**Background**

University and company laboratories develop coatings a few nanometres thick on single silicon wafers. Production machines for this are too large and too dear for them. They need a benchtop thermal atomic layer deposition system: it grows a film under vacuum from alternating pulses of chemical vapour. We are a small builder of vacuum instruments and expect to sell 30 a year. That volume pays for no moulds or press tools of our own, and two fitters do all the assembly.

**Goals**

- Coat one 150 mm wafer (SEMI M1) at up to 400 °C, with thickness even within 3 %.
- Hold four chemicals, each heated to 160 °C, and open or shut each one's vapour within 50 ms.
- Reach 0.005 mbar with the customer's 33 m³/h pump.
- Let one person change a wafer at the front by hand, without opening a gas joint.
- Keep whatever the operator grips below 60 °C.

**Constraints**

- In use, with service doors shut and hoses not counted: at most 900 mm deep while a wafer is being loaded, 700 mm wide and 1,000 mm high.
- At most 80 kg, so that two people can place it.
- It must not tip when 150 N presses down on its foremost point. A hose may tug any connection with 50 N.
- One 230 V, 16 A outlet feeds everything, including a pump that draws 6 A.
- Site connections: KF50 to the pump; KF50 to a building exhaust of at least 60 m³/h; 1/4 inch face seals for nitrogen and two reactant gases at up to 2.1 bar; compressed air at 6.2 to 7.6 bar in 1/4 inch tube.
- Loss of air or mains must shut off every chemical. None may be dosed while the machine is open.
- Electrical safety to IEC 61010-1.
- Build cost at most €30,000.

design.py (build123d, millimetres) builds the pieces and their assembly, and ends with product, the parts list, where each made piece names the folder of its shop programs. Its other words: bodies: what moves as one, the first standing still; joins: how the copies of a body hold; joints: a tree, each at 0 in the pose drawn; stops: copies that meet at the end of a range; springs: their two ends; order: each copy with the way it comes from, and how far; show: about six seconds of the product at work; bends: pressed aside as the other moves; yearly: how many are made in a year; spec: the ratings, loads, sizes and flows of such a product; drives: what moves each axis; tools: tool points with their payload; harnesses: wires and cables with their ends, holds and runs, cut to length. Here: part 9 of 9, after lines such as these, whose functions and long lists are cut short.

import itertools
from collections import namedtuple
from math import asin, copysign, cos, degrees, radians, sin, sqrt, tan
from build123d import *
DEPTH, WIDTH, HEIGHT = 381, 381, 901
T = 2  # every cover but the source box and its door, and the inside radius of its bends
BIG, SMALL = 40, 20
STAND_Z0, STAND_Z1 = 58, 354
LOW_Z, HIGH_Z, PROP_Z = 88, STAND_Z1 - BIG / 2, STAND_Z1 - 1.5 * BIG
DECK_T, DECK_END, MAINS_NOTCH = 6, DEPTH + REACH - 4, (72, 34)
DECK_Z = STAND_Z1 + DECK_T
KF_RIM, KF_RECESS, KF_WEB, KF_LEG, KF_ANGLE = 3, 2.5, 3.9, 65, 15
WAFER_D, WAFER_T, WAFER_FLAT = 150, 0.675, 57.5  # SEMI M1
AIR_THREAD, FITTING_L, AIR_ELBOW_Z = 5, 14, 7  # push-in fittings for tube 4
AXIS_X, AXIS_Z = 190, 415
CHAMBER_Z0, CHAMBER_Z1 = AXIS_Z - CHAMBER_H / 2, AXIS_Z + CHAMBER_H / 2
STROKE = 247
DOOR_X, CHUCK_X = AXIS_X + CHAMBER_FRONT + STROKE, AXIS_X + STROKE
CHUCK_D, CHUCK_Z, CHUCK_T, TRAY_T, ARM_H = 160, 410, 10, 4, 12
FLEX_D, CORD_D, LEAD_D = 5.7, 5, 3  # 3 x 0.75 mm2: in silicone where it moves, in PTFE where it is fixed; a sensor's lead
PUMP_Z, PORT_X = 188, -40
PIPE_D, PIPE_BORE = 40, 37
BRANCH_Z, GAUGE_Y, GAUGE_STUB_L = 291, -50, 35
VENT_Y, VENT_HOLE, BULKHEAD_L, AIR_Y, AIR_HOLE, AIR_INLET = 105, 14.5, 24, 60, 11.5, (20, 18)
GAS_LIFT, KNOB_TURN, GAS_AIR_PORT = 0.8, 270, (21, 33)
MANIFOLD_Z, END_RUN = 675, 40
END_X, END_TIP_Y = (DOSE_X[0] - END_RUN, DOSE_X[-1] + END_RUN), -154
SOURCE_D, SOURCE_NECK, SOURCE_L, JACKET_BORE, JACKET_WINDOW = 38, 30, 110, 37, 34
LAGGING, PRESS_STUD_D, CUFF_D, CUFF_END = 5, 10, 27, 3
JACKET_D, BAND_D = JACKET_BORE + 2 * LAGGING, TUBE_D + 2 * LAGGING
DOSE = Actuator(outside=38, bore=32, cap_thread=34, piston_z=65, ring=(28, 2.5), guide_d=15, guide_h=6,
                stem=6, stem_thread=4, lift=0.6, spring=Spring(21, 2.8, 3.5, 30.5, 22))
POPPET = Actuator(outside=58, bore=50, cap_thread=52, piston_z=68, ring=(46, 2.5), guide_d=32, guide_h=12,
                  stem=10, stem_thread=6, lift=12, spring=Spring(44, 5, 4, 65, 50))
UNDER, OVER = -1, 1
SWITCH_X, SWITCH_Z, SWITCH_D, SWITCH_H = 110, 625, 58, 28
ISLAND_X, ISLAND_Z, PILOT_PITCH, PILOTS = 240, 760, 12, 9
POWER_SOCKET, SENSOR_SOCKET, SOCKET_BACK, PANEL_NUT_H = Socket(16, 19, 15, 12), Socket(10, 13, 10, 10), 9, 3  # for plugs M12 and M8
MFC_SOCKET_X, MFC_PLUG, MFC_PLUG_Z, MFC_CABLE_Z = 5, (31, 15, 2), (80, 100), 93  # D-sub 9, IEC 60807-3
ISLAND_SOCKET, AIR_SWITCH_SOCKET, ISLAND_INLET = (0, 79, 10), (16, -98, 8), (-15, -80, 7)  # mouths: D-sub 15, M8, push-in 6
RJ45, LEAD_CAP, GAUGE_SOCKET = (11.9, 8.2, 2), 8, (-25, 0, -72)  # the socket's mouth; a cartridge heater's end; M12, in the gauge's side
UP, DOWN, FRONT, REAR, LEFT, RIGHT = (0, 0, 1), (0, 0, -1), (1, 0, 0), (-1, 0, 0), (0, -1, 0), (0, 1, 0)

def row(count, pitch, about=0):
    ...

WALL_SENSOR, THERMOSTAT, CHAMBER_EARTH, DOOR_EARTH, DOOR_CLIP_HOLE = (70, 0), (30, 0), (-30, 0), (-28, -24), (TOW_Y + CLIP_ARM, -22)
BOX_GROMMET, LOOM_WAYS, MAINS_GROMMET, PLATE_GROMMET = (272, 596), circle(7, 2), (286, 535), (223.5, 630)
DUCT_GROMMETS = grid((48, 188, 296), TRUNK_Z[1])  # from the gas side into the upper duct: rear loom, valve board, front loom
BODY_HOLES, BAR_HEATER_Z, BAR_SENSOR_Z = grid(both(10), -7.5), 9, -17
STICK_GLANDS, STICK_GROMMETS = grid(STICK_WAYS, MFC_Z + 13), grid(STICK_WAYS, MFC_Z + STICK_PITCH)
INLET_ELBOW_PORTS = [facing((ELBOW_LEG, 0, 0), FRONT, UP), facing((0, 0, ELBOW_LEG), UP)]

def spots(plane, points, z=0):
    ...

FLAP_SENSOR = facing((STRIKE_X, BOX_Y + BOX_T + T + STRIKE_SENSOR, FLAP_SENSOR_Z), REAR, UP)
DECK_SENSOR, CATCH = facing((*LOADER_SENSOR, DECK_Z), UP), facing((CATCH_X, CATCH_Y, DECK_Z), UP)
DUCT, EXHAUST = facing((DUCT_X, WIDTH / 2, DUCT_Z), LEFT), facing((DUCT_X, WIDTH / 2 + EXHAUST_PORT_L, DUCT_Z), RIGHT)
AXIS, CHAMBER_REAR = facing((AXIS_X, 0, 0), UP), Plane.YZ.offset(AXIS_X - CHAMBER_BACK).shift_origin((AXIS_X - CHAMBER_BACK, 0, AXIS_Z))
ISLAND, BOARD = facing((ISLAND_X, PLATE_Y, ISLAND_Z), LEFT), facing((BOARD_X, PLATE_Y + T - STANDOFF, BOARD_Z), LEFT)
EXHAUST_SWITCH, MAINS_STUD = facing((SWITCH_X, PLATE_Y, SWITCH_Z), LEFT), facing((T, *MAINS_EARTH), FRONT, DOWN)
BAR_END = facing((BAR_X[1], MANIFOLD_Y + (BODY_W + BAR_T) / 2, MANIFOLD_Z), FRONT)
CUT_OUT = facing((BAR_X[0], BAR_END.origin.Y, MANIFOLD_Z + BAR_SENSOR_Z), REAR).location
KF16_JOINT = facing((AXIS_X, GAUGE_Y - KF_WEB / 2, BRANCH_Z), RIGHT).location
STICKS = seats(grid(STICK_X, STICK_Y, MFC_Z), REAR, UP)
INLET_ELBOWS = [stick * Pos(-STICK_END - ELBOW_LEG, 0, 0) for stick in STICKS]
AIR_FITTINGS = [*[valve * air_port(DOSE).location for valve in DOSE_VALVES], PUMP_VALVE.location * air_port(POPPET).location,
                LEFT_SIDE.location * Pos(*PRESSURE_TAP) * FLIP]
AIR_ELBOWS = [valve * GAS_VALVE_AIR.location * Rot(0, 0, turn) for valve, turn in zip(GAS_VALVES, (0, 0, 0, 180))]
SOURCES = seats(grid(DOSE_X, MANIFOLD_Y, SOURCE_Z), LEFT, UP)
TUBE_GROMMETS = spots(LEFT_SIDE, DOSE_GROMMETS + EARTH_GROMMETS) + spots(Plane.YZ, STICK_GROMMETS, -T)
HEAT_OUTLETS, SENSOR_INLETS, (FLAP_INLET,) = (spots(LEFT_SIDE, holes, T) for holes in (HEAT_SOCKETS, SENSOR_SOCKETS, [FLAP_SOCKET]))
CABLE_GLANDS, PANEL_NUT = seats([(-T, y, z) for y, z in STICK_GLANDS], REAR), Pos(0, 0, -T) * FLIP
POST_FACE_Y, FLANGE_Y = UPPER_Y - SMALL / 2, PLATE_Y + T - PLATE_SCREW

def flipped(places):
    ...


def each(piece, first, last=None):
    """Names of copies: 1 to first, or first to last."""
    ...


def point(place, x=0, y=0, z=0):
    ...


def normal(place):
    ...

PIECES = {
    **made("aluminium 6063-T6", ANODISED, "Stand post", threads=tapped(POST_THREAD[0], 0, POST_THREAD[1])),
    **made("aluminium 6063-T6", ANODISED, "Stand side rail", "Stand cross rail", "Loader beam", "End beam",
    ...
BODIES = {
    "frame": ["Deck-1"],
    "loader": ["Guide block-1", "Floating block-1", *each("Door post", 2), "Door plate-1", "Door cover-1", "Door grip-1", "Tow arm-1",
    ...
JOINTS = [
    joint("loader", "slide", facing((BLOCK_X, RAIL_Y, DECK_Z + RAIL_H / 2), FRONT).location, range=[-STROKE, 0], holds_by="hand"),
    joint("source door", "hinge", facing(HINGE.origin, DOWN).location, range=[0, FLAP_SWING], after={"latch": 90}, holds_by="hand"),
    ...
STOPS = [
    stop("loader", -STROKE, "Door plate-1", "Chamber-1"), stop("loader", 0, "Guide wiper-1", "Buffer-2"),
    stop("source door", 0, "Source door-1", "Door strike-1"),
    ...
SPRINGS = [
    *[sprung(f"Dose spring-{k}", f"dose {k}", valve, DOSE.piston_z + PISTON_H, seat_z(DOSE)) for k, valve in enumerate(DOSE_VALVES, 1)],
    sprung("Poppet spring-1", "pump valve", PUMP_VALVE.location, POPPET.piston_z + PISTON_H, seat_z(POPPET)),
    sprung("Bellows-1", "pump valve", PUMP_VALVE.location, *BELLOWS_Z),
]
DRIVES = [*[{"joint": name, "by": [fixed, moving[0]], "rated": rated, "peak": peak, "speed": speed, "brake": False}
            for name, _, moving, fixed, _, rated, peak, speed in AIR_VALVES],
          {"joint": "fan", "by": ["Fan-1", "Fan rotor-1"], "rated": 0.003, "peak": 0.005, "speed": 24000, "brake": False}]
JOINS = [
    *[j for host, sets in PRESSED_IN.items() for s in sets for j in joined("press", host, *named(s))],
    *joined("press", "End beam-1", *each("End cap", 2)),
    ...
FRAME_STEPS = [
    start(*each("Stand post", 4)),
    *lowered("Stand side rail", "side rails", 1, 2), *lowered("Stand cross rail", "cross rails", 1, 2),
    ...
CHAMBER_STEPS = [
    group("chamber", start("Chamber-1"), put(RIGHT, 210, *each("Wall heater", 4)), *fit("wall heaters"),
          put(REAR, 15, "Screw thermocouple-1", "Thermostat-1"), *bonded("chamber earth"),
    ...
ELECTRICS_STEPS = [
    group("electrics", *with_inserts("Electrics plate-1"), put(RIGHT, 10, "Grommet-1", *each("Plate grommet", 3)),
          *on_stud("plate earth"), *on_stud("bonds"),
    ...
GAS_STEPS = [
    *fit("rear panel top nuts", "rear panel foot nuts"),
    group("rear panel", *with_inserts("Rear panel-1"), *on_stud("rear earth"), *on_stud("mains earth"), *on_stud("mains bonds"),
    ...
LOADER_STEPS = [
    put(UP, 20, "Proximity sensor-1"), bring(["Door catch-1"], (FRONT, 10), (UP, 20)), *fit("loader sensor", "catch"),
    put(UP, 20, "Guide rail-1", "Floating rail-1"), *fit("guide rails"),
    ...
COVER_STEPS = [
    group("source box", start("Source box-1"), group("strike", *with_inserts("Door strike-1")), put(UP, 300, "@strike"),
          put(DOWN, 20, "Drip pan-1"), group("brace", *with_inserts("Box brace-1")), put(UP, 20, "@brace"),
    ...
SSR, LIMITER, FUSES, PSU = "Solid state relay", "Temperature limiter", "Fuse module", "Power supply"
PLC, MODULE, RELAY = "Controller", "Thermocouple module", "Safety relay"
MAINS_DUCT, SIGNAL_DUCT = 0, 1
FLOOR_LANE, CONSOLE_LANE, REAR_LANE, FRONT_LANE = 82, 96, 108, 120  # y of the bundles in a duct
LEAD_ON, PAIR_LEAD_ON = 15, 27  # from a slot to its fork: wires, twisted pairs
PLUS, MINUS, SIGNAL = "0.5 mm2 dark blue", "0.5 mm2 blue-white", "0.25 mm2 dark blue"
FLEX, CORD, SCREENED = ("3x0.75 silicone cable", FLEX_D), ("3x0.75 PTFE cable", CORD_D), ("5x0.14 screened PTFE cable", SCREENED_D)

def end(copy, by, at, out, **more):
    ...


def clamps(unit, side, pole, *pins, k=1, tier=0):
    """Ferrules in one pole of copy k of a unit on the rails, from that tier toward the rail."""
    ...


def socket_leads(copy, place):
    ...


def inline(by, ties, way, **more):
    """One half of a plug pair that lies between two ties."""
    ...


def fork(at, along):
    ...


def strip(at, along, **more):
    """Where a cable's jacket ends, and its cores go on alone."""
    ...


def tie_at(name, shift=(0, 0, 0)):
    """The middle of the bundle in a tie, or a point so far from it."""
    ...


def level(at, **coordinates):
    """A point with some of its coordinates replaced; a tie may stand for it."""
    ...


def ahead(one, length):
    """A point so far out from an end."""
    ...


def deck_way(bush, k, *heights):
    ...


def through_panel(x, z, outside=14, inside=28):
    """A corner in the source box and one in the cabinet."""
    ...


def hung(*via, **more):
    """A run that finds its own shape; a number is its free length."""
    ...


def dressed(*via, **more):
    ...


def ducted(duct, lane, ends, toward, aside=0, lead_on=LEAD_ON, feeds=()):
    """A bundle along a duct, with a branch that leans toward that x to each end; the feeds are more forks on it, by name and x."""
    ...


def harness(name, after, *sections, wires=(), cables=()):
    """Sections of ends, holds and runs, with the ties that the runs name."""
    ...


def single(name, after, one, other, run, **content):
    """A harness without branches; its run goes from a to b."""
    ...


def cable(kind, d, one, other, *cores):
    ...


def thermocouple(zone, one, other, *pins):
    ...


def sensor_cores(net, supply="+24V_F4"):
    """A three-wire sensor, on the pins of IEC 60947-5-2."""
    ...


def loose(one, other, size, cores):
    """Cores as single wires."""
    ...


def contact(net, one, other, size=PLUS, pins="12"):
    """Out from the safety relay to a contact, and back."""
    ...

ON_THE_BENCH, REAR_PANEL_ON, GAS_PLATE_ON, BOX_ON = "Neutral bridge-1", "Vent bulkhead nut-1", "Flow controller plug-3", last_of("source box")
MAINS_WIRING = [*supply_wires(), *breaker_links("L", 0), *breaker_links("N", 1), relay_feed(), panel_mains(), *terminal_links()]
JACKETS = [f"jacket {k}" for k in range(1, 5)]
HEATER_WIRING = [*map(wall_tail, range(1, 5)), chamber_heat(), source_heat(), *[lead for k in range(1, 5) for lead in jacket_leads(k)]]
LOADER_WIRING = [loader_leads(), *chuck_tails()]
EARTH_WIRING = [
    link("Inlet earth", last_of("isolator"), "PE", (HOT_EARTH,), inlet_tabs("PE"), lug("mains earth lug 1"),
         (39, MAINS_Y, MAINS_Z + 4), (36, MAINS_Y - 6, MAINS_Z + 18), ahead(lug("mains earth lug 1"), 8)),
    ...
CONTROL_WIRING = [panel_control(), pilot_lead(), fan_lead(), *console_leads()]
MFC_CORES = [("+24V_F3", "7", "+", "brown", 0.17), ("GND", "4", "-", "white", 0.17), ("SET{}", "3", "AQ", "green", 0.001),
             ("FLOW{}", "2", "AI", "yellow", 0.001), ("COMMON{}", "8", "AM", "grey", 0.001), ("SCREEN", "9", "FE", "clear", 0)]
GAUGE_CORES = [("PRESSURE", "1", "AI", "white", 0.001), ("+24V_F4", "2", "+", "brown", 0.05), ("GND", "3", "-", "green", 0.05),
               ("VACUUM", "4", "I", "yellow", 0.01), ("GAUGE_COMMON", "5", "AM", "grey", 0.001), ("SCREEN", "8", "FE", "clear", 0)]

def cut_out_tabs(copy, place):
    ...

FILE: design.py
def rear_sensors():
    """From service bay, chamber and gas plate, up the gas side of the plate and through it into the upper duct."""
    flows, (x, z) = [f"flow {k}" for k in (1, 2, 3)], DUCT_GROMMETS[0]
    in_duct = {**{name + " in": clamps(PLC, UNDER, 7 + k, *[core[2] for core in MFC_CORES]) for k, name in enumerate(flows)},
               "chuck in": clamps(MODULE, UNDER, 1, *"+-", tier=2), "wall in": clamps(MODULE, UNDER, 1, *"+-", tier=4),
               "pump line in": clamps(MODULE, UNDER, 2, *"+-", tier=2), "limit in": clamps(LIMITER, OVER, 0, *"+-", tier=4),
               "gauge in": clamps(RELAY, UNDER, 2, *[core[2] for core in GAUGE_CORES]),
               "loader in": clamps(RELAY, UNDER, 1, *"134", tier=1), "cut-out in": clamps(RELAY, UNDER, 1, *"12", tier=4)}
    wall, cut_out = flipped(spots(CHAMBER_REAR, [WALL_SENSOR, THERMOSTAT]))
    ends = {"chuck": inline("M8 4", "chuck lead", REAR, mates="Loader.sensors"), "cut-out": cut_out_tabs("Thermostat-1", cut_out),
            "wall": end("Screw thermocouple-1", "lead", point(wall, z=12), REAR),
            "pump line": end("Pump line jacket-1", "lead", (AXIS_X - PIPE_D / 2 - LAGGING, 0, 296), REAR),
            "gauge": end("Vacuum gauge-1", "M12 8", point(KF16_JOINT * Pos(0, 0, -KF_WEB / 2), *GAUGE_SOCKET), REAR),
            "loader": end("Proximity sensor-1", "lead", point(DECK_SENSOR.location, -14, 0, 3.5), REAR),
            **{name: end(f"Flow controller socket-{k}", "D-sub 9", point(stick, MFC_SOCKET_X, MFC_PLUG[1] / 2, MFC_CABLE_Z), RIGHT,
                         drawn=f"Flow controller plug-{k}", fitted_in_place=True, keyed="each cable reaches only its own controller")
               for k, (name, stick) in enumerate(zip(flows, STICKS), 1)}}
    bay, chamber, foot = (48, -120, 440), (30, 30, 470), level("rear flange 1", z=625)
    holds = {"bay": fork(bay, UP), "chamber": fork(chamber, UP),
             **{f"gland {k}": {"by": f"Cable gland-{k}", **fork(point(place, z=12), FRONT)} for k, place in enumerate(CABLE_GLANDS, 1)}}
    dip = level("chuck lead 2", x=72, z=STAND_Z1 - BIG - 16)
    runs = [dressed("chuck", "chuck lead 2"),
            dressed("pump line", ahead(ends["pump line"], 20), level("chuck lead 2", x=122), "chuck lead 2"),
            dressed("chuck lead 2", level(dip, z=HIGH_Z), dip, *deck_way(0, 1, dip[2], 380), level(bay, z=405), "bay"),
            dressed("gauge", ahead(ends["gauge"], 52), *deck_way(0, 4, BRANCH_Z, 395), level(bay, z=425), "bay"),
            dressed("bay", level(bay, z=455), level("rear rail 1", y=bay[1], z=510), level("rear rail 1", y=bay[1]), "rear rail 1", "rear rail 2",
                    level("rear rail 2", y=28), foot, "rear flange 1", level(foot, z=657),
                    (x - 4, 40, 692), (x, 40, 730), (x, 40, z), (x, REAR_LANE, z), "through"),
            *[dressed(name, level(ends[name]["at"], x=chamber[0]), level(chamber, z=452), "chamber") for name in ("wall", "cut-out")],
            dressed("loader", ahead(ends["loader"], 30), level("rear deck 1", x=280, z=DECK_Z + 2), level("rear deck 1", x=75, z=DECK_Z + 2),
                    level("rear deck 1", x=58), "rear deck 1", level("rear deck 1", x=22), level("rear deck 1", x=24, z=420),
                    level(chamber, z=452), "chamber"),
            dressed("chamber", level(chamber, z=485), level("rear rail 2", y=-35, z=535), level("rear rail 2", y=-35), "rear rail 2")]
    for k, (name, (y, gland_z)) in enumerate(zip(flows, STICK_GLANDS), 1):
        runs.append(dressed(name, level(ends[name]["at"], y=y), (-40, y, gland_z), f"gland {k}",
                            (foot[0], y, gland_z), *[foot] * (k < 3), "rear flange 1"))
    duct = ducted(SIGNAL_DUCT, REAR_LANE, in_duct, x, lead_on=PAIR_LEAD_ON, feeds=[("through", x + 27), ("flows", x + 40.5), ("locks", 237)])
    strips = {name: strip(*duct["holds"].pop(name).values()) for name in ("flows", "locks")}
    screened = {**{name: ("flows", [(net.format(k), *rest) for net, *rest in MFC_CORES]) for k, name in enumerate(flows, 1)},
                "gauge": ("locks", GAUGE_CORES)}
    return harness(
        "Rear sensors", GAS_PLATE_ON, duct, {"ends": {**ends, **strips}, "holds": holds, "runs": runs},
        wires=[*contact("WALL_CUT_OUT", "cut-out in", "cut-out", PLUS + " PTFE"),
               *loose("locks", "loader in", "0.14 mm2 PTFE", sensor_cores("LOADER")),
               *[[net, f"{bared}.{name} {clamp}", f"{name} in.{clamp}", f"0.14 mm2 {colour} PTFE", amps]
                 for name, (bared, cores) in screened.items() for net, _, clamp, colour, amps in cores]],
        cables=[thermocouple("chuck", "chuck", "chuck in", "12"), thermocouple("limit", "chuck", "limit in", "34"),
                *[thermocouple(zone, zone, zone + " in") for zone in ("wall", "pump line")],
                cable("3x0.14 PTFE cable", LEAD_D, "loader", "locks", *sensor_cores("LOADER")),
                *[cable(*SCREENED, name, bared, *[(net, pin, f"{name} {clamp}", *rest) for net, pin, clamp, *rest in cores])
                  for name, (bared, cores) in screened.items()]])


def front_sensors():
    """From the source box's wall and the dose line, over the front cross rail and through the plate into the upper duct."""
    zones, (x, z) = [*JACKETS, "manifold", "dose line"], DUCT_GROMMETS[2]
    in_duct = {**{zone + " in": clamps(MODULE, UNDER, 3 + k // 2, *"+-", tier=2 * (k % 2)) for k, zone in enumerate(zones)},
               "door in": clamps(RELAY, UNDER, 0, *"134"), "cut-out in": clamps(RELAY, UNDER, 0, *"12", tier=3)}
    ends = {**{zone: socket_leads(f"Thermocouple socket-{k}", SENSOR_INLETS[k - 1]) for k, zone in enumerate(JACKETS, 1)},
            "door": socket_leads("Sensor socket-1", FLAP_INLET), "cut-out": cut_out_tabs("Manifold cut-out-1", CUT_OUT),
            "manifold": end("Screw thermocouple-2", "lead", point(BAR_END.location, 0, BAR_SENSOR_Z, 12), FRONT),
            "dose line": end("Line heater-1", "lead", (END_X[1], -70, MANIFOLD_Z - BAND_D / 2), DOWN)}
    turns = {zone: ahead(ends[zone], 12) for zone in JACKETS}
    holds = {"to " + zone: fork(turns[zone] + Vector(12, 0, 0), FRONT) for zone in JACKETS[1:]}
    (probe, pair), rail = ([BOX_GROMMET[0] + u, BOX_GROMMET[1] + v] for u, v in LOOM_WAYS), level("over rail 1", y=-135)
    runs = [*[dressed(zone, turns[zone], "to " + JACKETS[max(k, 1)]) for k, zone in enumerate(JACKETS)],
            dressed(*holds, level(turns[JACKETS[0]], x=tie_at("sensor post 1").X), level("sensor post 1", z=445), "sensor post 1", "sensor post 2",
                    level("sensor post 2", z=rail[2]), level(rail, x=306, y=-155), rail, "over rail 1", "over rail 2", level("over rail 2", y=15),
                    level("front flange 1", y=36, z=602), level("front flange 1", z=624), "front flange 1", "front flange 2",
                    level("front flange 2", z=755), (x, FLANGE_Y - 2, z), (x, FRONT_LANE, z), "through"),
            dressed("door", ahead(ends["door"], 20), rail, "over rail 1"),
            dressed("manifold", ahead(ends["manifold"], 24), level(ahead(ends["manifold"], 24), y=-212, z=probe[1]),
                    *through_panel(*probe, 20), rail, "over rail 1"),
            dressed("cut-out", ahead(ends["cut-out"], 18), level(ahead(ends["cut-out"], 18), z=635), level("cut-out 1", x=62),
                    "cut-out 1", "cut-out 2", level("cut-out 2", x=245), *through_panel(*pair, 12, 34), rail, "over rail 1"),
            dressed("dose line", ahead(ends["dose line"], 30), level("over rail 2", y=-35), "over rail 2")]
    duct = ducted(SIGNAL_DUCT, FRONT_LANE, in_duct, x, lead_on=PAIR_LEAD_ON, feeds=[("through", x - 18.5)])
    return harness(
        "Front sensors", GAS_PLATE_ON, duct, {"ends": ends, "holds": holds, "runs": runs},
        wires=[*contact("BAR_CUT_OUT", "cut-out in", "cut-out", PLUS + " PTFE"), *loose("door", "door in", "0.22 mm2 PTFE", sensor_cores("DOOR"))],
        cables=[thermocouple(zone, zone, zone + " in") for zone in zones])


def door_sensor_lead():
    """Unplugs, so that the source box can come off."""
    sensor = end("Proximity sensor-2", "lead", point(FLAP_SENSOR.location, 14, 0, 3.5), UP)
    plug = end("Sensor socket-1", "M8 3", point(FLAP_INLET, z=SENSOR_SOCKET.mouth), LEFT)
    run = dressed("a", ahead(sensor, 15), tie_at("brace 1", (-9, -30, -4)), tie_at("brace 1", (0, -12, 0)),
                  "brace 1", tie_at("brace 1", (0, 25, 0)), ahead(plug, 60), "b")
    return single("Source door sensor", BOX_ON, sensor, plug, run,
                  cables=[cable("3x0.14 PTFE cable", LEAD_D, "a", "b", *sensor_cores("DOOR"))])


SENSOR_WIRING = [rear_sensors(), front_sensors(), door_sensor_lead()]


def pilot_port(k):
    return end("Pilot island-1", "fitting", point(ISLAND.location, -24, row(PILOTS, PILOT_PITCH)[k - 1], 24), LEFT)


def air_fitting(k):
    return end(f"Air fitting-{k}", "fitting", point(AIR_FITTINGS[k - 1], z=FITTING_L), normal(AIR_FITTINGS[k - 1]))


def air_elbow(k):
    return end(f"Air elbow-{k}", "fitting", point(AIR_ELBOWS[k - 1], FITTING_L, 0, AIR_ELBOW_Z), Plane(AIR_ELBOWS[k - 1]).x_dir)


def hose(one, other, d=4):
    return cable(f"PTFE hose {d}x{d - 2}", d, one, other)


def bay_tubes():
    """The air main and the tubes to pump valve and vent valve go together along the left side rail, down the rear post and through the deck."""
    ends = {"island": end("Pilot island-1", "fitting", point(ISLAND.location, *ISLAND_INLET), DOWN),
            "bulkhead": end("Air bulkhead-1", "fitting", (AIR_INLET[0], AIR_Y, PUMP_Z + AIR_INLET[1]), UP),
            "pilot 1": pilot_port(1), "pilot 2": pilot_port(2), "pump valve": air_fitting(5), "vent": air_elbow(4)}
    bush = {"by": "Deck bush-1", **fork(*deck_way(0, 0, DECK_Z - DECK_T / 2), UP)}
    runs = [hung("island", 295, (225, 20, 630), (225, -100, 640), "air rail 1"),
            hung("pilot 1", 255, (216, -40, 705), (210, -130, 665), "air rail 1"),
            hung("pilot 2", 255, (216, -40, 718), (205, -130, 675), "air rail 1"),
            hung("air rail 1", 55, "air rail 2", 146, (48, -158, 628), "air post 1", 95, "air post 2", 125, "deck"),
            hung("deck", 130, (40, -110, 298), "air main 1", 95, "air main 2", 118, "bulkhead"), hung("air main 2", 146, "vent"),
            hung("deck", 90, "pump tube 1", 95, "pump tube 2", 215, (275, -110, 250), "pump valve")]
    return harness("Bay tubes", GAS_PLATE_ON, {"ends": ends, "holds": {"deck": bush}, "runs": runs},
                   cables=[hose("bulkhead", "island", 6), hose("pilot 1", "pump valve"), hose("pilot 2", "vent")])


def tube_loom(name, gather, length, part, tubes):
    """Tubes that are tied together over a length. Each has its pilot, its ways to and from that length, a grommet, and a last way to its valve."""
    ends, holds, runs = {}, {"gather": gather, "part": part}, [hung("gather", length, "part", cover="ties")]
    for k, (first, middle, n, last, valve) in tubes.items():
        ends |= {f"pilot {k}": pilot_port(k), f"valve {k}": valve}
        holds[f"grommet {k}"] = {"by": f"Tube grommet-{n}", **fork(point(TUBE_GROMMETS[n - 1], z=T / 2), normal(TUBE_GROMMETS[n - 1]))}
        runs += [hung(f"pilot {k}", first, "gather"), hung("part", *middle, f"grommet {k}", last, f"valve {k}")]
    return harness(name, GAS_PLATE_ON, {"ends": ends, "holds": holds, "runs": runs}, cables=[hose(f"pilot {k}", f"valve {k}") for k in tubes])


AIR_TUBES = [
    bay_tubes(),
    tube_loom("Stick tubes", fork((180, 0, 738), REAR), 58, fork((125, 0, 722), (-1, 0, -0.4)),
              {3 + k: (62 + 2 * k, way, 7 + k, 33, air_elbow(1 + k)) for k, way in enumerate(([145], [130], [106, "stick tube 1", 51]))}),
    tube_loom("Dose tubes", fork((210, -25, 786), LEFT), 92, fork((176, -102, 760), (0, -1, -0.3)),
              {5 + k: (70 + k, [way], k, 28, air_fitting(k)) for k, way in enumerate((140, 99, 98, 137), 1)}),
    single("Pressure tap tube", GAS_PLATE_ON, end("Exhaust switch-1", "fitting", point(EXHAUST_SWITCH.location, 0, 15, SWITCH_H + 8), LEFT),
           air_fitting(6), hung("a", 230, "b"), cables=[hose("a", "b")]),
]

PUMP_PORT = [PORT_X + 5, 0, PUMP_Z]
GAS_INLETS = [elbow * INLET_ELBOW_PORTS[1].location for elbow in INLET_ELBOWS]
# Three cycles: a precursor, then water (source 4) or a reactant gas.
RECIPE = [("dose 1", DOSE.lift), ("dose 4", DOSE.lift), ("dose 2", DOSE.lift), ("reactant 1", GAS_LIFT),
          ("dose 3", DOSE.lift), ("reactant 2", GAS_LIFT)]

product = {
    "name": "Benchtop thermal atomic layer deposition system",
    "yearly": 30,
    "pieces": PIECES,
    "bodies": BODIES,
    "joins": JOINS,
    "joints": JOINTS,
    "stops": STOPS,
    "drives": DRIVES,
    "springs": SPRINGS,
    "bends": [["Door catch-1", "Door cover-1"]],
    "tools": [{"on": "Chuck-1", "at": [CHUCK_X, 0, CHUCK_Z + CHUCK_T], "payload_kg": 0.5}],
    "harnesses": MAINS_WIRING + HEATER_WIRING + LOADER_WIRING + EARTH_WIRING + CONTROL_WIRING + SENSOR_WIRING + AIR_TUBES,
    "order": FRAME_STEPS + CHAMBER_STEPS + LOADER_STEPS + ELECTRICS_STEPS + GAS_STEPS + COVER_STEPS,
    "show": [
        {"move": {"latch": 90, "isolator": 90}, "seconds": 0.3}, {"move": {"source door": 110}, "seconds": 0.8},
        {"move": {"source door": 0}, "seconds": 0.7}, {"move": {"latch": 0, "loader": -STROKE}, "seconds": 1.2},
        {"move": {"pump valve": POPPET.lift, "carrier": GAS_LIFT, "fan": 1440}, "seconds": 0.4},
        *[{"move": {valve: to}, "seconds": 0.1} for valve, lift in RECIPE for to in (lift, 0)],
        {"move": {"pump valve": 0, "carrier": 0}, "seconds": 0.3}, {"move": {"vent": GAS_LIFT}, "seconds": 0.2},
        {"move": {"loader": 0, "vent": 0}, "seconds": 1.2}],
    "spec": {
        "size": [None, None, HEIGHT],
        "grams": 65000,
        "volts": 230, "watts": 2200,  # without the pump
        "wafer": WAFER_D, "range_c": [40, 400], "mbar": 0.005, "bake_c": 150, "bar": 2.1,
        "loads": [{"in": name, "bar": 7.6} for name in ("Dose cylinder-1", "Poppet cylinder-1")],
        "hot": {"Chuck heater-1": 400, "Manifold heater-1": 190, "Line heater-1": 190, "Pump line jacket-1": 120,
                **dict.fromkeys(each("Wall heater", 4), 150), **dict.fromkeys(each("Source jacket", 4), 185)},
        "vacuum": ["Chamber-1", "Chamber lid-1", "Door plate-1", "Inlet flange-1", "Spool tube-1", "Angle valve body-1", "Bellows-1",
                   "Bellows flange-1", "Pump tube-1"],
        "wetted": ["Chamber-1", "Chamber lid-1", "Door plate-1", "Inlet flange-1", "Showerhead-1", "Heat shield-1", "Chuck-1", "Tray-1",
                   "Dose line-1", *each("Reactant line", 2), *each("Link tube", 7), *each("End tube", 2), *each("Dose body", 4),
                   *each("Dose seat", 4), *each("Diaphragm", 4), "Spool tube-1", "Angle valve body-1", "Poppet-1", "Bellows-1", "Pump tube-1"],
        "meets": ["trimethylaluminium", "H2O", "O2", "N2"],
        "mates": [["Pump flange-1", "KF50 flange", [PORT_X, 0, PUMP_Z], REAR],
                  ["Exhaust port-1", "KF50 flange", point(EXHAUST.location), RIGHT],
                  ["Chuck-1", "wafer pocket 150"],
                  *[[f"Inlet elbow-{k}", "face seal 1/4 male", point(p), normal(p)] for k, p in enumerate(GAS_INLETS, 1)],
                  ["Vent bulkhead-1", "face seal 1/4 male", [-BULKHEAD_L, VENT_Y, PUMP_Z], REAR],
                  *[[name, "face seal 1/4 female"] for name in each("Female gland", 4)],
                  *[[name, "KF40 flange"] for name in each("Valve flange", 2)], ["Gauge flange-1", "KF16 flange"]],
        "flows": [
            *[{"of": gas, "bar": 2.1, "in": point(inlet, z=-2), "out": PUMP_PORT,
               "open": {"loader": -STROKE, valve: GAS_LIFT, "pump valve": POPPET.lift},
               "shut": {"loader": -STROKE, valve: 0, "pump valve": POPPET.lift}}
              for gas, valve, inlet in zip(("nitrogen", "oxygen", "oxygen"), ("carrier", "reactant 1", "reactant 2"), GAS_INLETS)],
            *[{"of": "precursor vapour", "bar": 0.1, "in": point(source, -SOURCE_NECK - 10), "out": PUMP_PORT,
               "open": {"loader": -STROKE, f"dose {k}": DOSE.lift, "pump valve": POPPET.lift},
               "shut": {"loader": -STROKE, f"dose {k}": 0, "pump valve": POPPET.lift}} for k, source in enumerate(SOURCES, 1)],
            {"of": "nitrogen", "bar": 2.1, "in": [2 - BULKHEAD_L, VENT_Y, PUMP_Z], "out": [AXIS_X, 0, CHAMBER_Z0],
             "open": {"loader": -STROKE, "vent": GAS_LIFT}, "shut": {"loader": -STROKE, "vent": 0}}],
    },
}
